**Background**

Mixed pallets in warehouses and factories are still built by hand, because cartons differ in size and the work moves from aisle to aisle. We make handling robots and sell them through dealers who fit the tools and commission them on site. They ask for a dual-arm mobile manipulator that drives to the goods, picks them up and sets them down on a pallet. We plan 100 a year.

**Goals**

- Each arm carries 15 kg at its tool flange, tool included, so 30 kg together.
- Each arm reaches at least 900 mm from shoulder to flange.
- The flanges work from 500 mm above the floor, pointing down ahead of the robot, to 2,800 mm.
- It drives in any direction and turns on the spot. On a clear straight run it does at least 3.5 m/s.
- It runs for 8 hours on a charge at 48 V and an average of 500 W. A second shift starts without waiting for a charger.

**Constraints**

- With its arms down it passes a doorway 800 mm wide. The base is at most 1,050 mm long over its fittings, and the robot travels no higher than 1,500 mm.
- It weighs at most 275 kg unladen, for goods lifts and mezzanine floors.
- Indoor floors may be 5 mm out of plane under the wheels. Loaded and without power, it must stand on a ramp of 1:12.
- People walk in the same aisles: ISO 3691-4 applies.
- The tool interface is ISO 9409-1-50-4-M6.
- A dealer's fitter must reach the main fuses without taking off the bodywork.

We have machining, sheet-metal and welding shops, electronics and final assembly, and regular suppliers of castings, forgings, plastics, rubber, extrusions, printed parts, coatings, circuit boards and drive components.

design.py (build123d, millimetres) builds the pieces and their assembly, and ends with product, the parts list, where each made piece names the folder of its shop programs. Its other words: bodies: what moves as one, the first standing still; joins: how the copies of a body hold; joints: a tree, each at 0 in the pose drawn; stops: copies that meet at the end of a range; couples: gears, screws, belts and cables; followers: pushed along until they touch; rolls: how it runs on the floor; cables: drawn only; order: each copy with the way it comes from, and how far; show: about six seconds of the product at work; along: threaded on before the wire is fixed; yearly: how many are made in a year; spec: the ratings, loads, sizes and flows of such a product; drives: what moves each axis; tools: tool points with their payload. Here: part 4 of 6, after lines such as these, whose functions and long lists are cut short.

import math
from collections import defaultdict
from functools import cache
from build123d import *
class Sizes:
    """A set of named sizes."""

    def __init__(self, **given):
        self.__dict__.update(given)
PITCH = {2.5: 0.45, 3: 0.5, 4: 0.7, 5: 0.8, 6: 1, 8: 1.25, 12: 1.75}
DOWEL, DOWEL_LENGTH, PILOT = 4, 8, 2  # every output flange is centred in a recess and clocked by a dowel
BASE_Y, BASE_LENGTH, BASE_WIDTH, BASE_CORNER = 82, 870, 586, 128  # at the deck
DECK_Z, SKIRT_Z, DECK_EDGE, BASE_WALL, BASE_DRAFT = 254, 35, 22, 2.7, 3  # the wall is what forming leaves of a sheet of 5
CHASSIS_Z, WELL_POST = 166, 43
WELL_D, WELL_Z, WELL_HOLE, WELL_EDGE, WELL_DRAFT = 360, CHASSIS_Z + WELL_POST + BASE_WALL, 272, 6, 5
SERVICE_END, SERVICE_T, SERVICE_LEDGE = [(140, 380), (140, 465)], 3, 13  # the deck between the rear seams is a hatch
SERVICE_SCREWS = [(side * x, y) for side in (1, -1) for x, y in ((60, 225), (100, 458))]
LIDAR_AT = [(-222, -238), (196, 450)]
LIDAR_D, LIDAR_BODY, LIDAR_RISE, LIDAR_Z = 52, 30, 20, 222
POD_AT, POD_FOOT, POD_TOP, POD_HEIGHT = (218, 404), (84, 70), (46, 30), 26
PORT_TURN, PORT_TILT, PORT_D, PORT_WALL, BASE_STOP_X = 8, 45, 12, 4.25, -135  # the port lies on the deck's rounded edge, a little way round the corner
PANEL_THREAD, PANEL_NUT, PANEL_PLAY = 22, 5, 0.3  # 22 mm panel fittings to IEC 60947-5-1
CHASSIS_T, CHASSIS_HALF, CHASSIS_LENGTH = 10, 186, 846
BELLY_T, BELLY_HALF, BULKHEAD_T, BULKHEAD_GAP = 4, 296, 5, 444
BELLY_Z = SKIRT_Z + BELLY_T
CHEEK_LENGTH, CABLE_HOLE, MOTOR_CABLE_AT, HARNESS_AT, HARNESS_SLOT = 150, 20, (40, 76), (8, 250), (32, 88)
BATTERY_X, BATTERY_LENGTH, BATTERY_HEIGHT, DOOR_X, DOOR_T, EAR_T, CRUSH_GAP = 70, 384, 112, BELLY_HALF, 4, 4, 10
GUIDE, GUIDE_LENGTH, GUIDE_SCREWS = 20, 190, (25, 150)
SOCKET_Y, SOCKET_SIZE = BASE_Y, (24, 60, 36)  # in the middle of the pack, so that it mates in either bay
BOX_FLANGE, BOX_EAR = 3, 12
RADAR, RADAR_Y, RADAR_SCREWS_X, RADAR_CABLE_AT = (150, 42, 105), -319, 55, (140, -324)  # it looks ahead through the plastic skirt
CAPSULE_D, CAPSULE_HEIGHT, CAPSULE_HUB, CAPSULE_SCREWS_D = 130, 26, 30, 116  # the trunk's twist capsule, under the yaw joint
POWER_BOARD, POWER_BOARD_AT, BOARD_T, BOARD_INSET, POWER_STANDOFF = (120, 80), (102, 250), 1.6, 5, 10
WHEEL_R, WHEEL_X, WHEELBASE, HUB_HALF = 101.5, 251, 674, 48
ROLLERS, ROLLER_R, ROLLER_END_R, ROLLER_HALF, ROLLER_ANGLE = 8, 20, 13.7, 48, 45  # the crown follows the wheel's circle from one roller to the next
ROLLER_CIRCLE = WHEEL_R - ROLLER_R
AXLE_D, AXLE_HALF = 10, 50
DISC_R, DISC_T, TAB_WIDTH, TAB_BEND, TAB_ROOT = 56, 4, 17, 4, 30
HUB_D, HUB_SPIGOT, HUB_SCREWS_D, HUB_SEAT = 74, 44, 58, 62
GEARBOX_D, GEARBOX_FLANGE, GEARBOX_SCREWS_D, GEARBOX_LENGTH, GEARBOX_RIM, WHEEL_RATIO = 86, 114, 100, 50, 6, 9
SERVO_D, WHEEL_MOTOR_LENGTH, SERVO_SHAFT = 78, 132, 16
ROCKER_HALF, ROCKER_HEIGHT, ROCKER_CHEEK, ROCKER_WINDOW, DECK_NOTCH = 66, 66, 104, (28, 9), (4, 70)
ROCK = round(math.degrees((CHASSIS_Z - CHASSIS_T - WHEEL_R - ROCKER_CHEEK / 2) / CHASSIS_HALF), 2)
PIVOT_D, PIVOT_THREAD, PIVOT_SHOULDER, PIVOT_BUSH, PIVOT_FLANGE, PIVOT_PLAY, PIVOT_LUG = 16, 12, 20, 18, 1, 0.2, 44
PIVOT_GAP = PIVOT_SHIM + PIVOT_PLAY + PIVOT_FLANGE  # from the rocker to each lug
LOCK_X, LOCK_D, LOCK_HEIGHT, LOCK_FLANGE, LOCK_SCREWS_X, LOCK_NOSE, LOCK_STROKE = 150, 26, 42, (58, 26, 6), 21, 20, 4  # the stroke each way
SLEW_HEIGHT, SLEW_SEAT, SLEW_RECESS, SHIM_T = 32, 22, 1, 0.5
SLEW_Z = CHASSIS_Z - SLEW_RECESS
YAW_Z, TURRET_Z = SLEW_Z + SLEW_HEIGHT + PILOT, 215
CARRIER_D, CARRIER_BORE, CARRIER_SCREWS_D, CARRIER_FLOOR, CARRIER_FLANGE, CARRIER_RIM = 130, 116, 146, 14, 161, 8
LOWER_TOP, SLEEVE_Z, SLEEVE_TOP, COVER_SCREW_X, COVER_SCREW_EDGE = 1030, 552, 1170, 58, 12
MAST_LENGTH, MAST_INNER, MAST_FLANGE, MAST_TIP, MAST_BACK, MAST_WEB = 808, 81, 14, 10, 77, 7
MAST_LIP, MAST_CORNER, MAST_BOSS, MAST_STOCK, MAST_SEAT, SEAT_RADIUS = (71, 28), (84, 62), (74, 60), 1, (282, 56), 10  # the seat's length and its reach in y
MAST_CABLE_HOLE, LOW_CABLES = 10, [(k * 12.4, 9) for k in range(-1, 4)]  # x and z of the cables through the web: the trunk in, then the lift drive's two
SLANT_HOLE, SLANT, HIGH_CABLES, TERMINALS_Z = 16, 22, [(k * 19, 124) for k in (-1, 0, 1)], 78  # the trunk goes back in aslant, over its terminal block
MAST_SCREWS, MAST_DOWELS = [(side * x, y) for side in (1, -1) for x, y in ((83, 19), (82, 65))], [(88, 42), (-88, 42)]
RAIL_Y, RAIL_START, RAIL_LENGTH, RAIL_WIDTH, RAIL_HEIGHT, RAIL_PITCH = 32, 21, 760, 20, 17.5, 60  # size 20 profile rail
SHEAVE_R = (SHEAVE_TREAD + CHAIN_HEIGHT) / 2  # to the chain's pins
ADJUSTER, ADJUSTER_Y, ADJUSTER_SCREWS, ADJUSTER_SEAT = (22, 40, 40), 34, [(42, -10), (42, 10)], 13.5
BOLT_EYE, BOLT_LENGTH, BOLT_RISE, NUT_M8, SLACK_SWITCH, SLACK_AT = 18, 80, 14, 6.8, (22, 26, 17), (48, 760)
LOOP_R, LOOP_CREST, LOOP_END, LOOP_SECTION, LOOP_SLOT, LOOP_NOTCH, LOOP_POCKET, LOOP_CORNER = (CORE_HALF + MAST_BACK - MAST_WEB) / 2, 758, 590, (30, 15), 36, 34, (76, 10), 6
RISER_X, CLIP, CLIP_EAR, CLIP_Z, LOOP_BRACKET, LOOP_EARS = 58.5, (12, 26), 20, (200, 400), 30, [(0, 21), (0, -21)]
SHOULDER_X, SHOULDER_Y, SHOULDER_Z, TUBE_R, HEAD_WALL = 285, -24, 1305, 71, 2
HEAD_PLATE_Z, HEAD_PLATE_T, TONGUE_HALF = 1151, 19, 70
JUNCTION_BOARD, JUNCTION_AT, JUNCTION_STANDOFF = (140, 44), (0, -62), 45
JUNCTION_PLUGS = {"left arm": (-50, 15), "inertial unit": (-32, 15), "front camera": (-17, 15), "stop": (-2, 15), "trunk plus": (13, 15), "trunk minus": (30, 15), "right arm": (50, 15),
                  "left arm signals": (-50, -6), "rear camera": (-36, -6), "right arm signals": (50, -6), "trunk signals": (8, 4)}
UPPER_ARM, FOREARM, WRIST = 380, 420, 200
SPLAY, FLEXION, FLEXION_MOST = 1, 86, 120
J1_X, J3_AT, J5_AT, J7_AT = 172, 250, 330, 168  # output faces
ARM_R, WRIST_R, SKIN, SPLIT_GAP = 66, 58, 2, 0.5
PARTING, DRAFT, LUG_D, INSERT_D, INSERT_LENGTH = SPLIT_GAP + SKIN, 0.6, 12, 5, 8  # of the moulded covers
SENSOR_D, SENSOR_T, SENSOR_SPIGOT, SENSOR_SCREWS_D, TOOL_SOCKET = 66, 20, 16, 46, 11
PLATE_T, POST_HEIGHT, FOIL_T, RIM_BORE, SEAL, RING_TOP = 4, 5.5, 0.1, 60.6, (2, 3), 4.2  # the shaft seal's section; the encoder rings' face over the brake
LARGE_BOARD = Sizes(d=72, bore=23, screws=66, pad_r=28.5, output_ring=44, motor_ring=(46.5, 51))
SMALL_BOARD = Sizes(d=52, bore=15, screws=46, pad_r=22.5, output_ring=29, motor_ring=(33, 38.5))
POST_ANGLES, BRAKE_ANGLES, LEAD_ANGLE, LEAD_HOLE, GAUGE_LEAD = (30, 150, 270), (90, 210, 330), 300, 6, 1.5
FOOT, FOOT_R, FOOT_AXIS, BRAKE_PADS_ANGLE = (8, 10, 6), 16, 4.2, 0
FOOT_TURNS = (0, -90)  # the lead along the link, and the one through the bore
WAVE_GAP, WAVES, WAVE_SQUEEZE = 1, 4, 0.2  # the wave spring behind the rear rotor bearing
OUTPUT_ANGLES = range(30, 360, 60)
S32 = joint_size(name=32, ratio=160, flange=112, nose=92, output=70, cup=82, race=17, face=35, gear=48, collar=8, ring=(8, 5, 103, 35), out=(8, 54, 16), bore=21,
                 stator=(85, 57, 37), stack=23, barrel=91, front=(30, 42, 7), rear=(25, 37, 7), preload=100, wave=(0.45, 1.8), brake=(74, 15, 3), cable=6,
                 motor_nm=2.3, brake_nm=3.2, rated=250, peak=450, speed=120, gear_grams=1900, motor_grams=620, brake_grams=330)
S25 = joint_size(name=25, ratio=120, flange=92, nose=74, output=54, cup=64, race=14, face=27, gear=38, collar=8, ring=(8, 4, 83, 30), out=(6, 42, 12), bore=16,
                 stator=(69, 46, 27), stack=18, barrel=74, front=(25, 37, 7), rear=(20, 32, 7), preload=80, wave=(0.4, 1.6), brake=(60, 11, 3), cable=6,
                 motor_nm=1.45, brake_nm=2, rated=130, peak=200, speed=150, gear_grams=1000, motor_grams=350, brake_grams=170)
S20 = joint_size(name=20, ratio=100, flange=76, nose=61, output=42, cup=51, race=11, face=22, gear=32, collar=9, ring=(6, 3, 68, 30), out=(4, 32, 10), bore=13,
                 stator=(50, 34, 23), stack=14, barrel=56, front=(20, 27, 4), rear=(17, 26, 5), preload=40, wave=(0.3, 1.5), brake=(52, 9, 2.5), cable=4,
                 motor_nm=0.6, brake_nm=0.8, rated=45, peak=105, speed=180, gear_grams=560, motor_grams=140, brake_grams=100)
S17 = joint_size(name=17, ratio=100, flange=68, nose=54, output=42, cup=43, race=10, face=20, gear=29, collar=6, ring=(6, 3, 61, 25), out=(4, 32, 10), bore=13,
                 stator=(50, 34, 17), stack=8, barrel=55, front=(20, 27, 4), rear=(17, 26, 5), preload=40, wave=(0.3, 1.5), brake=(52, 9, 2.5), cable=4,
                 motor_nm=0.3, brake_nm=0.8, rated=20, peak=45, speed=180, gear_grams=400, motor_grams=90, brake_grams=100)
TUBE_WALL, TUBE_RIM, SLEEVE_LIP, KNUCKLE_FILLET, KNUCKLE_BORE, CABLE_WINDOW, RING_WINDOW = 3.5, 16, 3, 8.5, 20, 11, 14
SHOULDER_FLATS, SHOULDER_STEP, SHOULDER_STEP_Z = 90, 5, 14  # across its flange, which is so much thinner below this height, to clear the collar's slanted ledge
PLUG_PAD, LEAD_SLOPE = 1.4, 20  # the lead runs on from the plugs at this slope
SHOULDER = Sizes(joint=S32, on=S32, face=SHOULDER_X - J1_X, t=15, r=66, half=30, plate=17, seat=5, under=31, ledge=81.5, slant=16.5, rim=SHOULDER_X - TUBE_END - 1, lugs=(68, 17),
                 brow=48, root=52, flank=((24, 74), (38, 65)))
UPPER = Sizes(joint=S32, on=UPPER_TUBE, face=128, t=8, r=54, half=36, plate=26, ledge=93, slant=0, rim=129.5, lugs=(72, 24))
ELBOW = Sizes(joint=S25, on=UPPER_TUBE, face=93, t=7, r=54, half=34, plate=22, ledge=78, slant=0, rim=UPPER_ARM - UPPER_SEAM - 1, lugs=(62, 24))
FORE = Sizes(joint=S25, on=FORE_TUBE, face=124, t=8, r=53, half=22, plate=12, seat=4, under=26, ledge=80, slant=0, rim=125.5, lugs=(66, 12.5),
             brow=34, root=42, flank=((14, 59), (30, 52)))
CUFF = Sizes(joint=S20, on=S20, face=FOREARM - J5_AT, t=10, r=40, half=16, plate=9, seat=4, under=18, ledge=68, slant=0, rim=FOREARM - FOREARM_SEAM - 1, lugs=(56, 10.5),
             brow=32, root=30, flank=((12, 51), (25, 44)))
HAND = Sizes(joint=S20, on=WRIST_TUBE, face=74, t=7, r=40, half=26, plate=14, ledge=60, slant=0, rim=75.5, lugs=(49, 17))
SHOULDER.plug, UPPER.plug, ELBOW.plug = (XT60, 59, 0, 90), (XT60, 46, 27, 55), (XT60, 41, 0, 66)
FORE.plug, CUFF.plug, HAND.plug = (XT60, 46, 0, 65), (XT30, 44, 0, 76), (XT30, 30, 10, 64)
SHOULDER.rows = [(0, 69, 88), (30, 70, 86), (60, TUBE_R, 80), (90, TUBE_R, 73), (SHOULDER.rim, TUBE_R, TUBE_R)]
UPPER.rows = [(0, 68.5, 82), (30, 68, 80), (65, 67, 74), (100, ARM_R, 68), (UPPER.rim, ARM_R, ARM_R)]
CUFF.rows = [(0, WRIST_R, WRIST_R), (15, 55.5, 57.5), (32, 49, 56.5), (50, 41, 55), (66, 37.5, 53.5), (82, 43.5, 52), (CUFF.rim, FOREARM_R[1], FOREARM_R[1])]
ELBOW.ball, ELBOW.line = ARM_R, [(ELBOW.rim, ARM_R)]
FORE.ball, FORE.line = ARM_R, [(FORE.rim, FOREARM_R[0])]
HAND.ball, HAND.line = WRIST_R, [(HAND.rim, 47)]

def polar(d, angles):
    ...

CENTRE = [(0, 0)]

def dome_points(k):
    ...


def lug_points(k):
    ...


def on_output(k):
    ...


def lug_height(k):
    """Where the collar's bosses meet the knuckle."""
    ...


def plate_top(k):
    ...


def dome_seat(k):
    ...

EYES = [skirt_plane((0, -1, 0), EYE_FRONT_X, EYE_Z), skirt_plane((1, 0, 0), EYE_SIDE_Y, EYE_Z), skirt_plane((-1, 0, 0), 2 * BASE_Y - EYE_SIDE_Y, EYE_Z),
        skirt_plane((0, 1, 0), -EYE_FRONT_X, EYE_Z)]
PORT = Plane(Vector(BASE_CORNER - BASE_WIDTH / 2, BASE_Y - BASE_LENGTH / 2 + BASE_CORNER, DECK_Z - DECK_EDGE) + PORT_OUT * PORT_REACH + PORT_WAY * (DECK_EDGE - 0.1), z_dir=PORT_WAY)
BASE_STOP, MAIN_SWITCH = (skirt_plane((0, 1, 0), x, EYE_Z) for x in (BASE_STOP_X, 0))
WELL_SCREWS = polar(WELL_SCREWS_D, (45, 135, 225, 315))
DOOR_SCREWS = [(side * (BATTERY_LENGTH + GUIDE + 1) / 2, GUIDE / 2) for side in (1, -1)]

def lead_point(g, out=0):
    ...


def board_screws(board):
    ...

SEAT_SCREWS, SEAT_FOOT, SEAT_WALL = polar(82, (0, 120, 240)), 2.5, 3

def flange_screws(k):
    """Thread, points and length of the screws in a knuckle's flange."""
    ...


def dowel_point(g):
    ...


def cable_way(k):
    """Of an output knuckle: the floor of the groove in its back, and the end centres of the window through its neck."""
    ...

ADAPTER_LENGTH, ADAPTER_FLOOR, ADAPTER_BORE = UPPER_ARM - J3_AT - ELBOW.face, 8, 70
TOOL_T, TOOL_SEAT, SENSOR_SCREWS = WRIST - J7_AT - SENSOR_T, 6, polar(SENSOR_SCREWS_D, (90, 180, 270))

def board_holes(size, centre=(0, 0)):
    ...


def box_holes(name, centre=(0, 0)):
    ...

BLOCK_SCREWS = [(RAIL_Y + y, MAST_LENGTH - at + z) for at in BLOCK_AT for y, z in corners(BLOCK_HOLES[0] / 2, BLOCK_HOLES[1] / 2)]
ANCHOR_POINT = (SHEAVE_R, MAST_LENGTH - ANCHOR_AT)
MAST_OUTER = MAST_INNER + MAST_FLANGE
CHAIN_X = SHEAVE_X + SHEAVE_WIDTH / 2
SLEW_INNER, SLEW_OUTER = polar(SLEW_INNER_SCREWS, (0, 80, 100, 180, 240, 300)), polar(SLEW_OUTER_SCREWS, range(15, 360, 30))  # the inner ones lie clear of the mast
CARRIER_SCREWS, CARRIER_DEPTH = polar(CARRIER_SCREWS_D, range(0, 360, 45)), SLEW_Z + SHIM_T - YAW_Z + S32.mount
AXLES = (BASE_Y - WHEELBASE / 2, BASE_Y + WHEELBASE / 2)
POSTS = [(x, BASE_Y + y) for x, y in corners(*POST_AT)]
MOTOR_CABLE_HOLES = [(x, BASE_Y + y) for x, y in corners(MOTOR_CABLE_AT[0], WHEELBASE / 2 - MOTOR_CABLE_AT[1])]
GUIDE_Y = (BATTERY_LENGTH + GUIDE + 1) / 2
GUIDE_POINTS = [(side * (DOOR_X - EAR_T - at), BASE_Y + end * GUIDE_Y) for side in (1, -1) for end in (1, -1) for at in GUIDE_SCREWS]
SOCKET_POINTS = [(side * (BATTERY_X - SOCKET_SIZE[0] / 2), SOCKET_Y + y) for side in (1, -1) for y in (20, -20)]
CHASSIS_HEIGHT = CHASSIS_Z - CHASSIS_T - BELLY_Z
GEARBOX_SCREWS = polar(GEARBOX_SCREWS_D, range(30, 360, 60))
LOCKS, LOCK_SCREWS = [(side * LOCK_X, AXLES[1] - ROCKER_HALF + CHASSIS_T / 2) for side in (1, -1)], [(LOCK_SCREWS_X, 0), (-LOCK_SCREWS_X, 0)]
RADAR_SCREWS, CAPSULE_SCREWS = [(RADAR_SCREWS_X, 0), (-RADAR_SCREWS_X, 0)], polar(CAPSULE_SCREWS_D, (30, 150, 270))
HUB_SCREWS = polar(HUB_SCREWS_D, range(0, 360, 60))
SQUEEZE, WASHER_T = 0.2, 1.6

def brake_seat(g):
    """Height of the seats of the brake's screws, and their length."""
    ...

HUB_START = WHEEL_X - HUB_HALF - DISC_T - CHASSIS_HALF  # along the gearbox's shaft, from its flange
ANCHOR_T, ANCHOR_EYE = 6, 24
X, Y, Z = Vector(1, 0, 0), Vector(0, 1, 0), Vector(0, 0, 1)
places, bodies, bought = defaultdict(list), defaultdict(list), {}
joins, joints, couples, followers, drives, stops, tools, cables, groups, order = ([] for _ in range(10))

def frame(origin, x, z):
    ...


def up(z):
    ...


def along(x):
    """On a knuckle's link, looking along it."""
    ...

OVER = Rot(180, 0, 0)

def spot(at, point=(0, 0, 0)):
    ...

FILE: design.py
def way(at, direction=Z):
    return [round(v, 7) for v in (at * Pos(*direction)).position - at.position]


def put(piece, at, body):
    places[piece].append(at)
    bodies[body].append(name := f"{piece}-{len(places[piece])}")
    return name


def step(copies, direction=None, travel=0):
    return {"put": [copies] if isinstance(copies, str) else copies, **({"from": list(direction), "travel": travel} if direction else {})}


def group(name, steps):
    groups.append({"group": name, "steps": steps})
    return "@" + name


def screws(kind, d, length, at, points, body):
    """One step: screws whose heads bear on the frame's xy plane and come from its +z. Cap screws are class 12.9; all that go into metal take threadlocker."""
    piece = f"{kind} screw M{d}x{length}"
    bought.setdefault(piece, {"bought": f"{'ISO4762' if kind == 'Cap' else 'ISO7380'} M{d}x{length}"})
    return step([put(piece, at * Pos(*p), body) for p in points], way(at), length + 2)


def flipped(points):
    """The same points in a frame that is turned OVER."""
    return [(x, -y) for x, y in points]


def join(first, second, how):
    joins.append([first, second, how])


def hinge(name, on, moves, at, axis, limits=None):
    joints.append({"name": name, "type": "hinge", "on": on, "moves": moves, "at": list(at), "axis": list(axis), **({"range": list(limits)} if limits else {})})


def cable(d, finish, *through):
    """through: (body, frame, point, direction)."""
    cables.append({"d": d, "finish": finish, "through": [[body, spot(at, point), way(at, Vector(direction).normalized())] for body, at, point, direction in through]})


def tapped(d, points, start, end):
    return [{"male": False, "d": d, "pitch": PITCH[d], "from": [*p, start], "to": [*p, end]} for p in points]


def buy(name, grams, material="steel C45", finish="steel", threads=None):
    return {"bought": name, "grams": round(grams) if grams > 1 else grams, "material": material, "finish": finish, **({"threads": threads} if threads else {})}


def bearing_name(size):
    return {(30, 42, 7): "6806", (25, 37, 7): "6805", (20, 32, 7): "6804", (20, 27, 4): "6704", (17, 26, 5): "6803"}[size]


for g in (S32, S25, S20, S17):
    gear = f"strain wave reducer size {g.name}, {g.ratio}:1, hollow, with crossed roller output bearing, lip seal and torque sensor ring"
    motor = f"frameless motor {g.stator[0]} x {g.stack}, 48 V, {g.motor_nm} Nm at {g.rpm} rpm"
    brake = f"spring-applied disc brake {g.brake[0]}, 24 V, {g.brake_nm} Nm"
    posts = g.board is SMALL_BOARD and tapped(2.5, board_screws(g.board), g.brake[1] + POST_HEIGHT, g.brake[1] - 1)
    bought |= {
        f"Output bearing inner {g.name}": buy(gear, 0.22 * g.gear_grams, threads=tapped(g.out[0], polar(g.out[1], OUTPUT_ANGLES), 0, g.race - 1)),
        f"Output bearing outer {g.name}": buy(gear, 0.23 * g.gear_grams), f"Lip seal {g.name}": buy(gear, 0.005 * g.gear_grams, "rubber NBR", "black rubber"),
        f"Torque ring {g.name}": buy(gear, 0.27 * g.gear_grams), f"Circular spline {g.name}": buy(gear, 0.045 * g.gear_grams),
        f"Flexspline {g.name}": buy(gear, 0.08 * g.gear_grams), f"Wave generator {g.name}": buy(gear, 0.15 * g.gear_grams),
        f"Stator {g.name}": buy(motor, 0.72 * g.motor_grams, finish="copper"), f"Rotor {g.name}": buy(motor, 0.28 * g.motor_grams),
        f"Brake {g.name}": buy(brake, 0.9 * g.brake_grams, finish="blackened steel", threads=posts),
        f"Brake disc {g.name}": buy(brake, 0.1 * g.brake_grams),
        f"Shaft seal {g.name}": buy(f"miniature rotary shaft seal {g.bore} x {g.bore + 2 * SEAL[0]} x {SEAL[1]}", g.bore / 20, "rubber FKM", "black rubber"),
        f"Wave spring {g.rear[1]}": buy(f"wave spring washer for a bearing of {g.rear[1]}, {WAVES} waves, {g.wave[0]} thick, {g.wave[1]} high when free, {g.preload} N at {WAVE_GAP} high",
                                        round(g.rear[1] * g.wave[0] / 22, 1), "spring steel") | {"flexible": True},
        f"Motor encoder ring {g.name}": buy(f"axial multipole magnet ring {g.board.motor_ring[1]} x {g.tail} on a steel hub with a stop lip, poles of 1.28 mm", g.board.d / 4, finish="blackened steel"),
        f"Output encoder ring {g.name}": buy(f"axial two-track nonius magnet ring {g.board.output_ring} x {g.journal}, 32 and 31 pole pairs", g.board.output_ring / 4, finish="blackened steel")}
    for size in (g.front, g.rear):
        number = bearing_name(size)
        unit = {"bought": f"BEARING {number}"} if "6800" <= number <= "6805" else buy(f"thin-section ball bearing {number}, {size[0]} x {size[1]} x {size[2]}", size[1] * size[2] / 40)
        bought |= {f"Bearing {number} inner": unit, f"Bearing {number} outer": unit}


def joint_unit(name, g, at, out, fixed, driven, centre, axis, limits):
    """A whole joint: at is its housing's frame, out its output's. It gives the steps that put it into its seat.

    Both rotor bearings have C3 clearance and are pressed on by their inner rings alone; the front one locates the rotor, and a wave spring preloads the rear one.
    The dowel is pressed into the loose gear, which stands on a sleeve that reaches through the open cup to its hub.
    The wave generator is pressed on by itself, the shaft standing on its rear end; the rest of the gear then slides over it.
    The lead in the bore is threaded on the bench as the board goes on."""
    spinning, n = f"{name} rotor", g.name
    proximal, distal = (fixed, driven) if fixed in bodies else (driven, fixed)
    housing = put(f"Joint housing {n}", at * up(g.gear + PLATE_T), fixed)
    plate = put(f"Bearing plate {n}", at * up(g.gear), fixed)
    winding = put(f"Stator {n}", at * up(g.stator_z), fixed)
    shaft = put(f"Rotor shaft {n}", at * up(g.face + 1), spinning)
    magnets = put(f"Rotor {n}", at * up(g.rotor_z), spinning)
    distance = put(f"Rotor spacer {max(n, 20)}", at * up(g.front_z + g.front[2]), spinning)
    liner = put("Lead sleeve", at * Pos(*lead_point(g, GAUGE_LEAD)[0], g.gear + 1.5), fixed)
    front, rear = ([put(f"Bearing {bearing_name(size)} {side}", at * up(z), body) for side, body in (("inner", spinning), ("outer", fixed))] for size, z in ((g.front, g.front_z), (g.rear, g.rear_z)))
    race, cup = (put(f"{piece} {n}", out, driven) for piece in ("Output bearing inner", "Flexspline"))
    cam = put(f"Wave generator {n}", at, spinning)
    gear = [race, cup, *(put(f"{piece} {n}", at, fixed) for piece in ("Output bearing outer", "Lip seal", "Torque ring", "Circular spline"))]
    tube, seal = put(f"Output tube {n}", out * up(1), driven), put(f"Shaft seal {n}", at * up(g.face + 1), spinning)
    brake, disc = put(f"Brake {n}", at * up(g.end), fixed), put(f"Brake disc {n}", at * up(g.end), spinning)
    motor_ring = put(f"Motor encoder ring {n}", at * up(g.end + g.brake[1]), spinning)
    output_ring = put(f"Output encoder ring {n}", out * up(g.end + g.brake[1]), driven)
    board, top = put({20: "Drive board", 17: "Last drive board"}.get(n, "Large drive board"), at * up(g.board_z), fixed), g.board_z + BOARD_T
    outward = Pos(-FOOT[0], 0) * Rot(0, 0, 180) if name == "yaw" else Location()  # the trunk has the yaw's bore to itself
    feet = [put("Lead foot", at * Rot(0, 0, turn) * Pos(-FOOT_R, 0, top) * outward, fixed) for turn in FOOT_TURNS]
    pin = put("Dowel", out * Pos(*dowel_point(g)[0], -DOWEL_LENGTH / 2), driven)
    for first, second, how in [(winding, housing, "glue"), (magnets, shaft, "glue"), (front[0], shaft, "press"), (rear[0], shaft, "press"), (front[1], plate, "glue"),
                               (cam, shaft, "press"), (seal, shaft, "press"), (tube, race, "press"), (motor_ring, shaft, "glue"), (output_ring, tube, "glue"), (pin, race, "press"), (liner, plate, "glue"),
                               *((foot, board, "solder") for foot in feet)]:
        join(first, second, how)
    back, forward = way(at), way(at, -Z)
    plate_group = group(f"{name} plate", [step(plate), step(front, back, 10)])
    rotor_group = group(spinning, [step(shaft), step(seal, forward, 5), step(plate_group, back, g.end), step(distance, back, g.end), step(magnets, back, g.end), step(rear, back, 30)])
    gear_group = group(f"{name} gear", [step(gear), step(tube, back, g.gear), step(pin, forward, DOWEL_LENGTH)])
    (seat, length), cooling = brake_seat(g), []
    if g is S32:
        cooling += [step(put("Board seat", at * up(g.end), fixed), back, 30), screws("Cap", 2.5, 8, at * up(g.end + SEAT_FOOT), SEAT_SCREWS, fixed)]
    if g.board is LARGE_BOARD:
        cooling.append(step(put("Thermal foil", at * up(g.board_z - FOIL_T), fixed), back, 5))
    unit = group(f"{name} unit", [
        step(housing), step(winding, forward, g.stator[2] + 10), step(rotor_group, forward, g.tube), step(liner, forward, 10),
        step(cam, forward, 20), step(gear_group, forward, g.tube), step(put(f"Wave spring {g.rear[1]}", at * up(g.end), fixed), back, 30),
        step([brake, disc], back, 30), screws("Cap", g.brake[2], length, at * up(g.end + seat), polar(g.brake_screws, BRAKE_ANGLES), fixed),
        step(motor_ring, back, 12), step(output_ring, back, 8), step(put(f"Tube bush {max(n, 20)}", at * up(g.board_z), fixed), back, 5), *cooling,
        step(group(f"{name} board", [step(board), step(feet, back, 10)]), back, 10), screws("Button", 2.5, 6, at * up(top), board_screws(g.board), fixed)])
    hinge(name, proximal, distal, centre, axis, limits)
    hinge(spinning, fixed, spinning, spot(at), axis)
    couples.append({"follows": spinning, "drive": name, "ratio": -g.ratio if proximal == fixed else g.ratio, "between": [cam, cup], "unit": True})
    drives.append({"joint": name, "by": [winding, magnets], "rated": g.rated, "peak": g.peak, "speed": 90 if name == "yaw" else g.speed, "brake": True})
    joint_leads(g, at, fixed)
    return [step(unit, forward, g.board_z - g.mount + 20), screws("Cap", g.ring[1], g.ring[3], at * up(g.face) * OVER, polar(g.ring[2], g.ring_angles), fixed)]


def joint_leads(g, at, body):
    """The motor's three phases, the torque ring's lead and the brake's pair, each to its pads under the drive board."""
    pads, at, brake_top, winding = at * Rot(0, 0, BRAKE_PADS_ANGLE), at * Rot(0, 0, LEAD_ANGLE), g.end + g.brake[1], g.stator_z + g.stator[2]
    r, pad_r = g.lead_r, g.board.pad_r
    for d, finish, aside, starts in ((2.5, "orange rubber", -1.3, [(r, -1.3, winding)]), (1.5, "white rubber", 1.3, [(r + GAUGE_LEAD, 0, z) for z in (g.gear + 1.3, winding)])):
        cable(d, finish, *((body, at, point, Z) for point in (*starts, (r, aside, brake_top))), (body, at, (pad_r, aside, g.board_z), (2 * (pad_r - r), 0, POST_HEIGHT)))
    cable(1.5, "red rubber", (body, pads, (pad_r, 0, brake_top), Z), (body, pads, (pad_r, 0, g.board_z), Z))


def output_screws(k, at, body):
    g = k.joint
    return screws("Cap", g.out[0], g.out[2], at * up(g.split + k.seat), polar(g.out[1], OUTPUT_ANGLES), body)

def plug_line(k):
    """The way of the leads through a knuckle's window: the start and end of the bend down, both ends of the plugs, the end of the bend out; and the way that they slope."""
    (plug, x, run, slope), g = k.plug, k.joint
    level, window = (cable_way(k)[0] + g.cable / 2, CABLE_WINDOW) if on_output(k) else (g.board_z + BOARD_T + FOOT_AXIS - g.split, RING_WINDOW)
    down, onward, aside = X.rotate(Axis.Y, slope), X.rotate(Axis.Y, LEAD_SLOPE), (window - plug.power[2]) / 2 - PLUG_PAD
    start = Vector(x, 0 if on_output(k) else aside, level)
    turned_down = Vector(x, aside, level) + (down - X).cross(Y) * 3 * g.cable
    top = turned_down + down * run
    foot = top + down * plug.length
    return Sizes(start=start, turned=turned_down, top=top, foot=foot, out=foot + (down - onward).cross(Y) * 3 * g.cable, down=down, onward=onward)


def knuckle_steps(k, link, at, body):
    """The knuckle onto its tube or twist joint. Its plugs lie in its window, under the dome, and lift out of it by the leads' slack to be parted."""
    thread, points, length = flange_screws(k)
    knuckle, seat = put(f"{link} knuckle", at, body), at * along(k.face - k.t) * OVER
    steps = [step(knuckle, way(at, -X), 20)]
    if k is SHOULDER:
        steps.append(screws("Cap", thread, length, seat, flipped(p for p in points if p[0] > SHOULDER_STEP_Z), body))
        points, length, seat = [p for p in points if p[0] < SHOULDER_STEP_Z], length - SHOULDER_STEP, seat * up(-SHOULDER_STEP)
    steps.append(screws("Cap", thread, length, seat, flipped(points), body))
    if not hasattr(k.on, "screws"):  # the cable twists where it comes out of J1 and J5
        steps.append(grommet(f"Grommet {KNUCKLE_BORE}", seat, knuckle, body))
    line = plug_line(k)
    join(plug := put(k.plug[0].piece, at * frame((line.top + line.foot) / 2, line.down.cross(Y), -line.down), body), knuckle, "glue")
    return [*steps, step(plug, way(at), 70)]


def collar_steps(k, link, at, body, hand=""):
    """Over a housing, collar and dome go on together, once the joint is in and plugged."""
    steps = [step(put(f"{link} collar {hand}".strip(), at, body), way(at, -Z), 110)]
    if not on_output(k):
        dome, inserts = put(f"{link} dome", at, body), [put("Insert M4", at * Pos(*p, plate_top(k)) * OVER, body) for p in lug_points(k)]
        joins.extend([insert, dome, "press"] for insert in inserts)  # knurled and melted in
        steps.append(step(group(dome, [step(dome), step(inserts, way(at, -Z), 12)]), way(at), 90))
    length = 10 if on_output(k) else 5 * math.ceil((k.plate + INSERT_LENGTH) / 5)
    return [*steps, screws("Button", 4, length, at * up(lug_height(k) - SKIN) * OVER, flipped(lug_points(k)), body)]


def dome_steps(k, piece, at, body):
    return [output_screws(k, at, body), step(put(piece, at, body), way(at), 90), screws("Button", 3, 6, at * up(dome_seat(k) + SKIN), dome_points(k), body)]


def tube_steps(k, link, at, body):
    seat = at * along(k.face + PILOT + 0.1)
    tube, cover = put(f"{link} tube", at * along(k.face), body), put(f"{link} sleeve", seat, body)
    if k is not UPPER:
        join(lip := put(f"{link} sleeve ring", seat, body), cover, "glue")
        cover = group(cover, [step(cover), step(lip, way(at, -X), 10)])
    return [step(tube), step(cover, way(at, -X), 220)]


def bore_play(g):
    """How far the cable can lie off the middle of the output tube."""
    return (g.bore - 2 - g.cable) / 2 - 0.2


def cable_in_bore(g, at, out, fixed, driven):
    """From its foot on the drive board down the hollow shaft."""
    level, r, far = g.board_z + BOARD_T + FOOT_AXIS, min(3 * g.cable, g.bore - 1), bore_play(g)
    return [(fixed, at, (0, FOOT_R, level), -Y), (fixed, at, (0, r - far, level), -Y), (fixed, at, (0, -far, level - r), -Z), (driven, out, (0, 0, g.gear), -Z)]


def cable_to_plug(k, at, body):
    """Out of the bore and along the groove in an output knuckle's back, or from its foot over the board; then down to the plugs."""
    line, r, far = plug_line(k), 3 * k.joint.cable, bore_play(k.joint)
    level = line.start.Z
    first = [((-far, 0, level - r), Z), ((r - far, 0, level), X)] if on_output(k) else [((-FOOT_R, 0, level), X)]
    return [(body, at, point, direction) for point, direction in (*first, (line.start, X), *[(line.turned, line.down)] * (line.turned != line.top), (line.top, line.down))]


def cable_from_plug(k, at, body):
    """On down and over the collar's flat, toward the hole in the flange."""
    line = plug_line(k)
    return [(body, at, line.foot, line.down), (body, at, line.out, line.onward)]


def cable_to_foot(g, at, body):
    """Along a tube to the twist joint's board."""
    level, r = g.board_z + BOARD_T + FOOT_AXIS, max(3 * g.cable, FOOT_R)
    return [(body, at, (r - FOOT_R, 0, level + r), -Z), (body, at, (-FOOT_R, 0, level), -X)]


def backward(points):
    return [(body, at, point, -Vector(direction)) for body, at, point, direction in reversed(points)]


WORLD = Location()
ARM_CABLE = "blue rubber"


def junction_plug(name, height):
    x, y = JUNCTION_PLUGS[name]
    return JUNCTION_AT[0] + x, JUNCTION_AT[1] + y, SLEEVE_TOP + JUNCTION_STANDOFF + BOARD_T + height


def arm(side):
    """Seven axes from the shoulder mount to the tool flange; side is 1 at +x. It gives the steps before and after the tube cover."""
    hand = "right" if side > 0 else "left"
    shoulder, upper, elbow, fore, cuff, wrist, flange = (f"{hand} {link}" for link in ("shoulder", "upper arm", "elbow", "forearm", "cuff", "wrist", "flange"))
    across, ahead = (v.rotate(Axis.Z, side * SPLAY) for v in (X * side, -Y))
    reach = ahead * math.sin(math.radians(FLEXION)) - Z * math.cos(math.radians(FLEXION))
    at_shoulder = Vector(side * SHOULDER_X, SHOULDER_Y, SHOULDER_Z)
    at_elbow = at_shoulder - Z * UPPER_ARM
    at_wrist = at_elbow + reach * FOREARM
    s, u = frame(at_shoulder, X * -side, Y), frame(at_shoulder, -Z, -Y)
    e, f = frame(at_elbow, Z, across), frame(at_elbow, reach, -across)
    c, w = frame(at_wrist, -reach, across), frame(at_wrist, -Z, -across)
    j1, o1 = frame((side * J1_X, SHOULDER_Y, SHOULDER_Z), -Z, X * -side), s * along(SHOULDER.face)
    j2, o2 = u * up(-S32.split), s * up(S32.split) * OVER
    j3, o3 = u * along(J3_AT) * OVER, e * along(UPPER_ARM - J3_AT)
    j4, o4 = e * up(-S25.split), f * up(S25.split) * OVER
    j5, o5 = f * along(J5_AT) * OVER, c * along(CUFF.face)
    j6, o6 = w * up(-S20.split), c * up(S20.split) * OVER
    j7 = w * along(J7_AT) * OVER
    pitch = across * -side
    units = [joint_unit(f"{hand} J{n}", *given) for n, given in enumerate([
        (S32, j1, o1, "head", shoulder, at_shoulder, -X, (-180, 180)),
        (S32, j2, o2, upper, shoulder, at_shoulder, Y * -side, (-15, 120)),
        (S25, j3, o3, upper, elbow, at_elbow, Z * side, (-170 - SPLAY, 170 - SPLAY)),
        (S25, j4, o4, elbow, fore, at_elbow, pitch, (-90 - FLEXION, FLEXION_MOST - FLEXION)),
        (S20, j5, o5, fore, cuff, at_wrist, reach * side, (-170, 170)),
        (S20, j6, o6, wrist, cuff, at_wrist, pitch, (FLEXION - 110, FLEXION + 110)),
        (S17, j7, j7, wrist, flange, at_wrist, Z * side, (-175, 175))], 1)]

    tip, down = j7 * OVER, way(w, X)
    tool = put("Tool flange", tip * up(SENSOR_T), flange)
    tools.append({"on": tool, "at": spot(tip, (0, 0, SENSOR_T + TOOL_T)), "payload_kg": 15})
    wrist_group = group(wrist, [
        *tube_steps(HAND, "Wrist", w, wrist), *knuckle_steps(HAND, "Wrist", w, wrist), *units[6],
        step([put("Force sensor", tip, flange), put("Tool socket", tip, flange)], down, 20), screws("Cap", 4, S17.out[2], tip * up(4), polar(S17.out[1], OUTPUT_ANGLES), flange),
        step(put("Hand ring", tip * up(SENSOR_T + 0.1), flange), down, 50), step(tool, down, 20), screws("Cap", 5, 12, tip * up(SENSOR_T + TOOL_SEAT), SENSOR_SCREWS, flange),
        *units[5], *collar_steps(HAND, "Wrist", w, wrist)])
    fore_group = group(fore, [
        *tube_steps(FORE, "Forearm", f, fore), *knuckle_steps(FORE, "Forearm", f, fore), *units[4], *collar_steps(FORE, "Forearm", f, fore, hand),
        *knuckle_steps(CUFF, "Cuff", c, cuff), *collar_steps(CUFF, "Cuff", c, cuff), step(wrist_group, way(c, -Z), 130), *dome_steps(CUFF, "Cuff dome", c, cuff)])
    cup = e * along(ELBOW.face)
    arm_group = group(upper, [
        *tube_steps(UPPER, "Upper arm", u, upper), *knuckle_steps(UPPER, "Upper arm", u, upper), *units[2],
        step(put("Elbow adapter", cup, elbow), way(e, -X), 50), screws("Cap", S25.out[0], 16, cup * up(ADAPTER_LENGTH - ADAPTER_FLOOR) * OVER, polar(S25.out[1], OUTPUT_ANGLES), elbow),
        *knuckle_steps(ELBOW, "Elbow", e, elbow), *units[3], *collar_steps(ELBOW, "Elbow", e, elbow),
        step(fore_group, way(f), 140), *dome_steps(FORE, f"Forearm dome {hand}", f, fore), *units[1], *collar_steps(UPPER, "Upper arm", u, upper)])
    last = [*knuckle_steps(SHOULDER, "Shoulder", s, shoulder), *collar_steps(SHOULDER, "Shoulder", s, shoulder, hand), step(arm_group, -Y, 170), *dome_steps(SHOULDER, "Shoulder dome", s, shoulder)]

    level, edge = S32.board_z + BOARD_T + FOOT_AXIS, S32.board.d / 2
    cable(S32.cable, ARM_CABLE, ("head", WORLD, junction_plug(f"{hand} arm", 16), Z), ("head", j1, (edge, 0, level), -X), ("head", j1, (-FOOT_R, 0, level), -X))
    cable(3, "grey rubber", ("head", WORLD, junction_plug(f"{hand} arm signals", 7), Z), ("head", j1, (edge, 0, level + 5), -X), ("head", j1, (-FOOT_R, 0, level + 1), -X))
    # The leads of J3, J5 and J7 are drawn out through the knuckle, one plug after the other, as the joints slide into their tubes
    cable(S32.cable, ARM_CABLE, *cable_in_bore(S32, j1, o1, "head", shoulder), (shoulder, o1, (0, 0, 4), -Z), *backward(cable_from_plug(SHOULDER, s, shoulder)))
    cable(S32.cable, ARM_CABLE, *cable_in_bore(S32, j2, o2, upper, shoulder), *cable_to_plug(SHOULDER, s, shoulder))
    cable(S25.cable, ARM_CABLE, *cable_to_plug(UPPER, u, upper))
    cable(S25.cable, ARM_CABLE, *cable_from_plug(UPPER, u, upper), *cable_to_foot(S25, j3, upper))
    cable(S25.cable, ARM_CABLE, *cable_in_bore(S25, j3, o3, upper, elbow), (elbow, o3, (0, 0, 0), -Z), *backward(cable_from_plug(ELBOW, e, elbow)))
    cable(S25.cable, ARM_CABLE, *cable_to_plug(ELBOW, e, elbow))
    cable(S25.cable, ARM_CABLE, *cable_in_bore(S25, j4, o4, elbow, fore), *cable_to_plug(FORE, f, fore))
    cable(S25.cable, ARM_CABLE, *cable_from_plug(FORE, f, fore), (fore, f, (FORE.face, 0, 0), X), *cable_to_foot(S20, j5, fore))
    cable(S20.cable, ARM_CABLE, *cable_in_bore(S20, j5, o5, fore, cuff), (cuff, o5, (0, 0, 0), -Z), *backward(cable_from_plug(CUFF, c, cuff)))
    cable(S20.cable, ARM_CABLE, *cable_in_bore(S20, j6, o6, wrist, cuff), *cable_to_plug(CUFF, c, cuff))
    cable(S20.cable, ARM_CABLE, *cable_to_plug(HAND, w, wrist))
    cable(S20.cable, ARM_CABLE, *cable_from_plug(HAND, w, wrist), cable_to_foot(S17, j7, wrist)[1])
    cable(S17.cable, ARM_CABLE, *cable_in_bore(S17, j7, j7, wrist, flange), (flange, j7, (0, 0, 0), -Z))
    return units[0], last


def wheel(side, end):
    """One corner: gear motor, hub, two plates and eight rollers; end is -1 at the front."""
    name = f"{'front' if end < 0 else 'rear'} {'right' if side > 0 else 'left'} wheel"
    hand, out, axle, carrier = -side * end, X * side, AXLES[end > 0], "base" if end < 0 else "rear axle"
    seat, middle = (frame((side * x, axle, WHEEL_R), -Z, out) for x in (CHASSIS_HALF, WHEEL_X))
    motor, spinning = put("Wheel motor", seat * up(-GEARBOX_LENGTH), carrier), f"{name} rotor"
    sun, shaft = put("Wheel motor rotor", seat * up(-GEARBOX_LENGTH), spinning), put("Wheel shaft", seat, name)
    key, hub = put("Wheel key", seat, name), put("Wheel hub", middle, name)
    join(key, shaft, "press")
    hinge(name, carrier, name, spot(middle), X)
    hinge(spinning, carrier, spinning, spot(middle), X)
    couples.append({"follows": spinning, "drive": name, "ratio": WHEEL_RATIO, "between": [sun, shaft], "unit": True})
    drives.append({"joint": name, "by": [motor, sun], "rated": 20, "peak": 50, "speed": 2280, "brake": True})
    sides = (middle * OVER, middle)
    plates = [put(f"Wheel plate {'right' if hand > 0 else 'left'}", at * up(HUB_HALF), name) for at in sides]
    hub_screws = [screws("Button", 6, 16, at * up(HUB_HALF + DISC_T), HUB_SCREWS, name) for at in sides]
    steps, ends, tyres = [step(hub), step(plates[0], -out, 30), hub_screws[0]], [], []
    for k in range(ROLLERS):
        at = middle * Rot(0, 0, k * 360 / ROLLERS) * Pos(ROLLER_CIRCLE, 0, 0) * Rot(-hand * ROLLER_ANGLE, 0, 0)
        tyres.append(put("Roller", at, f"{name} roller {k + 1}"))
        hinge(f"{name} roller {k + 1}", name, f"{name} roller {k + 1}", spot(at), way(at))
        steps += [step([put("Roller axle", at, name), tyres[-1]], way(at, X), 60), screws("Button", 6, 12, at * OVER * up(AXLE_HALF + DISC_T), CENTRE, name)]
        ends.append(screws("Button", 6, 12, at * up(AXLE_HALF + DISC_T), CENTRE, name))
    bought["Button screw M6x12"]["finish"] = "zinc steel"
    built = group(name, [*steps, step(plates[1], out, 30), hub_screws[1], *ends])
    x, hole, drive = side * MOTOR_CABLE_AT[0], axle - end * MOTOR_CABLE_AT[1], axle - end * 30
    cable(8, "orange rubber", (carrier, WORLD, (x, axle - end * SERVO_D / 2, WHEEL_R), Y * -end), ("base", WORLD, (x, hole, WHEEL_R + 31), Z), ("base", WORLD, (x, hole, CHASSIS_Z - 6), Z),
          ("base", WORLD, (x, drive, CHASSIS_Z + 28), Y * end))
    washer = seat * up(HUB_START + HUB_SEAT)
    return [name, *tyres], [
        step([put("Wheel gearbox", seat, carrier), motor, sun, shaft], out, 260), screws("Button", 6, 16, seat * up(GEARBOX_RIM), GEARBOX_SCREWS, carrier), step(key, -Z, 10),
        step(built, out, 110), step(put("Hub washer", washer, name), out, 50), screws("Cap", 8, 20, washer * up(3), CENTRE, name)]


def box(name, centre, z, body):
    at = Pos(*centre, z)
    return [step(put(name, at, body), Z, 20), screws("Cap", 4, 10, at * up(BOX_FLANGE), box_holes(name), body)]


def panel_fitting(piece, thread, at, wall, body):
    return [step(put(piece, at, body), way(at), 40), step(put(f"Panel nut M{thread}", at * up(-wall), body), way(at, -Z), 36)]


def grommet(piece, at, host, body, travel=12):
    """Pushed into its hole from the frame's +z."""
    join(copy := put(piece, at, body), host, "press")
    return step(copy, way(at), travel)


def board_on_standoffs(name, size, centre, z, height, body):
    points = board_holes(size, centre)
    return [step([put(f"Standoff M3x{height}", Pos(*p, z), body) for p in points], Z, 10), step(put(name, Pos(*centre, z + height), body), Z, 20),
            screws("Cap", 3, 6, up(z + height + BOARD_T), points, body)]


def rocker(deck, lugs):
    """The rear axle, welded aside, slides in between its lugs and hangs on two shoulder screws; shims take up what the welding leaves."""
    body, centre = "rear axle", Vector(0, AXLES[1], WHEEL_R)
    cheeks = [put("Rocker cheek", frame(centre + X * side * (CHASSIS_HALF - CHASSIS_T), -Z, X * side), body) for side in (1, -1)]
    faces = [frame(centre + Y * end * ROCKER_HALF, X * -end, Y * end) for end in (1, -1)]
    beams = [put("Rocker beam", face * up(-CHASSIS_T), body) for face in faces]
    bushes = [put("Pivot bush", face * up(PIVOT_GAP), "base") for face in faces]
    joins.extend([beam, cheek, "weld"] for beam in beams for cheek in cheeks)
    joins.extend([bush, lug, "press"] for bush, lug in zip(bushes, lugs))
    hinge(body, "base", body, centre, Y, (-ROCK, ROCK))
    joints[-1]["holds_by"] = "load"  # the floor sets it
    stops.extend({"joint": body, "at": at, "between": [cheek, deck]} for at, cheek in zip((-ROCK, ROCK), cheeks))
    steps = [*(step(bush, way(face, -Z), 14) for bush, face in zip(bushes, faces)), step(group(body, [step(cheeks[0]), step(beams, -X, 10), step(cheeks[1], -X, 10)]), X, 2 * CHASSIS_HALF + 10),
             step([put("Pivot shim", face, body) for face in faces], X, 40), *(step(put("Pivot screw", face, body), way(face), PIVOT_SHOULDER + 20) for face in faces)]
    for hand, point in zip(("right", "left"), LOCKS):
        at, name = Pos(*point, CHASSIS_Z), f"{hand} axle lock"
        case, plunger = put("Axle lock", at, "base"), put("Lock plunger", at, name)
        joints.append({"name": name, "type": "slide", "on": "base", "moves": name, "at": spot(at), "axis": [0, 0, 1], "range": [-LOCK_STROKE, LOCK_STROKE]})
        followers.append({"joint": name, "between": [plunger, beams[1]], "toward": -1})
        steps += [step([case, plunger], Z, 40), screws("Button", 6, 16, at * up(LOCK_FLANGE[2]), LOCK_SCREWS, "base")]
    return steps


def chassis():
    belly, deck = put("Belly plate", up(SKIRT_Z), "base"), put("Chassis deck", up(CHASSIS_Z - CHASSIS_T), "base")
    walls = [put("Bulkhead", frame((0, BASE_Y + end * BULKHEAD_GAP / 2, BELLY_Z + CHASSIS_HEIGHT / 2), X, Y * end), "base") for end in (1, -1)]
    walls += [put("Wheel cheek", frame((side * (CHASSIS_HALF - CHASSIS_T), AXLES[0], WHEEL_R), -Z, X * side), "base") for side in (1, -1)]
    lugs = [put("Pivot lug", frame((0, AXLES[1] + end * (ROCKER_HALF + PIVOT_GAP), WHEEL_R), -Z, Y * end), "base") for end in (1, -1)]
    for wall in walls + lugs:  # MIG fillet welds
        join(wall, belly, "weld")
        join(wall, deck, "weld")
    below = up(SKIRT_Z) * OVER
    guides = [put("Battery guide", frame((side * (DOOR_X - EAR_T), BASE_Y + end * GUIDE_Y, BELLY_Z + GUIDE / 2), Y * -side, X * -side), "base") for side in (1, -1) for end in (1, -1)]
    sockets = [put("Battery socket", Pos(side * (BATTERY_X - SOCKET_SIZE[0] / 2), SOCKET_Y, BELLY_Z), "base") for side in (1, -1)]
    capsule = [put("Twist capsule", up(BELLY_Z), "base"), put("Capsule hub", up(BELLY_Z), "turret")]
    return [step(belly), step(walls + lugs, Z, 20), step(deck, Z, 20), *rocker(deck, lugs),
            step(capsule, X, BELLY_HALF + CAPSULE_D), screws("Button", 4, 12, below, flipped(CAPSULE_SCREWS), "base"),
            step(put("Safety radar", Pos(0, RADAR_Y, BELLY_Z), "base"), -Y, 50), screws("Button", 4, 12, below * Pos(0, -RADAR_Y), RADAR_SCREWS, "base"),
            step(guides[:2], X, 200), step(guides[2:], -X, 200), screws("Button", 6, 16, below, flipped(GUIDE_POINTS), "base"),
            step(sockets[0], X, 240), step(sockets[1], -X, 240), screws("Button", 4, 10, below, flipped(SOCKET_POINTS), "base"),
            *(grommet(f"Grommet {CABLE_HOLE}", Pos(*p, CHASSIS_Z), deck, "base") for p in (*MOTOR_CABLE_HOLES, RADAR_CABLE_AT)), grommet("Edge trim", Pos(*HARNESS_AT, CHASSIS_Z), deck, "base")]


YAW_AT = frame((0, 0, YAW_Z), Y, -Z)


def turntable():
    carrier = put("Yaw carrier", up(YAW_Z - S32.mount), "base")
    unit = joint_unit("yaw", S32, YAW_AT, YAW_AT, "base", "turret", (0, 0, YAW_Z), Z, (-170, 170))
    rings = [put("Slewing ring outer", up(SLEW_Z), "base"), put("Slewing ring inner", up(SLEW_Z), "turret")]
    return [step(put("Yaw shim", up(SLEW_Z), "base"), Z, 10), step(carrier, Z, 50), screws("Cap", 6, 16, up(SLEW_Z + SHIM_T + CARRIER_RIM), CARRIER_SCREWS, "base"), *unit,
            step(rings, Z, 50), screws("Cap", 8, 30, up(SLEW_Z + SLEW_SEAT), SLEW_OUTER, "base")]


def base_covers():
    """The base cover with all that is bonded into it, then the batteries behind their doors."""
    cover, under = put("Base cover", WORLD, "base"), DECK_Z - BASE_WALL
    join(ledge := put("Hatch ledge", up(under - SERVICE_T), "base"), cover, "glue")
    steps = [step(cover), step(ledge, -Z, 40)]
    for point, turn in zip(LIDAR_AT, (0, 180)):
        at = Pos(*point, LIDAR_Z) * Rot(0, 0, turn)
        cup = put("Lidar cup", at, "base")
        join(cup, cover, "glue")
        steps += [step(cup, -Z, 40), step(put("Lidar", at, "base"), Z, 60), screws("Button", 3, 8, at * up(-3) * OVER, polar(36, (90, 270)), "base")]
    hood = put("Lidar hood", Pos(*POD_AT, DECK_Z), "base")
    join(hood, cover, "glue")
    steps.append(step(hood, Z, 40))
    for eye in EYES:
        boss, camera = put("Camera boss", eye.location, "base"), put("Base camera", eye.location, "base")
        join(boss, cover, "glue")
        join(camera, boss, "glue")
        steps += [step(group(camera, [step(boss), step(camera, -eye.z_dir, 30)]), eye.z_dir, 30)]
    for piece, thread, plane, wall in (("Status lamp", PORT_D, PORT, PORT_WALL), ("Stop button", PANEL_THREAD, BASE_STOP, BASE_WALL), ("Main switch", PANEL_THREAD, MAIN_SWITCH, BASE_WALL)):
        steps += panel_fitting(piece, thread, plane.location, wall, "base")
    fitted = [step([put(f"Standoff M6x{WELL_POST}", Pos(*p, CHASSIS_Z), "base") for p in WELL_SCREWS], Z, 12), step([put("Cover post", Pos(*p, CHASSIS_Z), "base") for p in POSTS], Z, 12),
              step(group("base cover", steps), Z, 240), step([put("Cover washer", Pos(*p, WELL_Z), "base") for p in WELL_SCREWS], Z, 10), screws("Button", 6, 12, up(WELL_Z + WASHER_T), WELL_SCREWS, "base"),
              step(put("Service hatch", up(under), "base"), Z, 10), screws("Button", 4, 8, up(under + SERVICE_T), SERVICE_SCREWS, "base")]
    for side in (1, -1):
        at = frame((side * DOOR_X, BASE_Y, BELLY_Z), Y * side, X * side)
        fitted += [step(put("Battery", at, "base"), X * side, 240), step(put("Battery door", at, "base"), X * side, 20),
                   step([put("Thumb screw", at * Pos(*p, DOOR_T), "base") for p in DOOR_SCREWS], X * side, 20)]
    return fitted


LOWER_MAST, TOP_MAST, MAST_REAR = up(TURRET_Z), up(HEAD_PLATE_Z) * OVER, frame((0, MAST_BACK, TURRET_Z), -X, Y)

BOLT_Z = ANCHOR_POINT[1] + ADJUSTER[2] / 2 + BOLT_RISE


def mast_group(at, body, clips_x):
    """A channel mast with its dowels, and with the trunk's clamps inside its web."""
    mast, pins = put("Channel mast", at, body), [put("Dowel", at * Pos(*p, -DOWEL_LENGTH / 2), body) for p in MAST_DOWELS]
    joins.extend([pin, mast, "press"] for pin in pins)
    steps = [step(mast), step(pins, way(at, -Z), DOWEL_LENGTH)]
    for piece, x, z, ears in [*(("Trunk clip", clips_x, z, [(0, -CLIP_EAR)]) for z in CLIP_Z), ("Energy chain end", 0, LOOP_END, LOOP_EARS)]:
        seat = at * frame((x, MAST_BACK - MAST_WEB, z), -Z, -Y)
        steps += [step(put(piece, seat, body), way(seat), 10), screws("Cap", 4, 10, seat * up(BOX_FLANGE), ears, body)]
    if body == "turret":
        steps += [grommet(f"Grommet {hole}", MAST_REAR * Pos(-x, z), mast, body) for hole, points in ((MAST_CABLE_HOLE, LOW_CABLES), (SLANT_HOLE, HIGH_CABLES)) for x, z in points]
    return group(mast, steps)


def carriage_steps(at, body):
    """On both sides of a channel mast, the shim and the carriages' screws."""
    steps = []
    for side in (1, -1):
        face = at * frame((side * MAST_OUTER, 0, 0), Z, X * side)
        steps += [step(put("Carriage shim", face * Pos(0, -side * RAIL_Y, -MAST_FLANGE), body), way(at), MAST_SEAT[0]), screws("Button", 5, 20, face, [(z, -side * y) for y, z in BLOCK_SCREWS], body)]
    return steps


def chain_ends():
    """Each leaf chain is pinned to the top mast and drawn taut by a bolt on the lower one, until both carry alike. If one goes slack, its switch stops the lift."""
    steps = []
    for side in (1, -1):
        anchor = TOP_MAST * frame((side * MAST_OUTER, *ANCHOR_POINT), -Z, X * side)
        turn, outward, line = Rot(0, 90 - 90 * side, 0), Plane.YZ.location, LOWER_MAST * Pos(side * CHAIN_X, SHEAVE_R)
        face, switch = (LOWER_MAST * Pos(side * MAST_OUTER, y, z) * turn for y, z in ((0, ANCHOR_POINT[1]), SLACK_AT))
        bolt = put("Anchor bolt", line * up(BOLT_Z), "turret")
        upper, lower = (put("Nut M8", line * up(ANCHOR_POINT[1] + z), "turret") for z in (ADJUSTER[2] / 2, -ADJUSTER[2] / 2 - NUT_M8))
        steps += [step(put("Chain anchor", anchor, "head"), X * side, 10), screws("Cap", 8, 16, anchor * up(ANCHOR_T), CENTRE, "head"),
                  step(put("Chain adjuster", face * Pos(ADJUSTER[0] / 2, ADJUSTER_Y), "turret"), X * side, 10), screws("Cap", 8, 25, face * outward * up(ADJUSTER_SEAT), ADJUSTER_SCREWS, "turret"),
                  step(group(bolt, [step(bolt), step(upper, -Z, BOLT_LENGTH)]), Z, BOLT_LENGTH - BOLT_RISE + 2), step(lower, -Z, 30),
                  step(put("Slack switch", switch, "turret"), X * side, 10), screws("Cap", 4, 25, switch * outward * up(SLACK_SWITCH[2]), CENTRE, "turret")]
    return steps
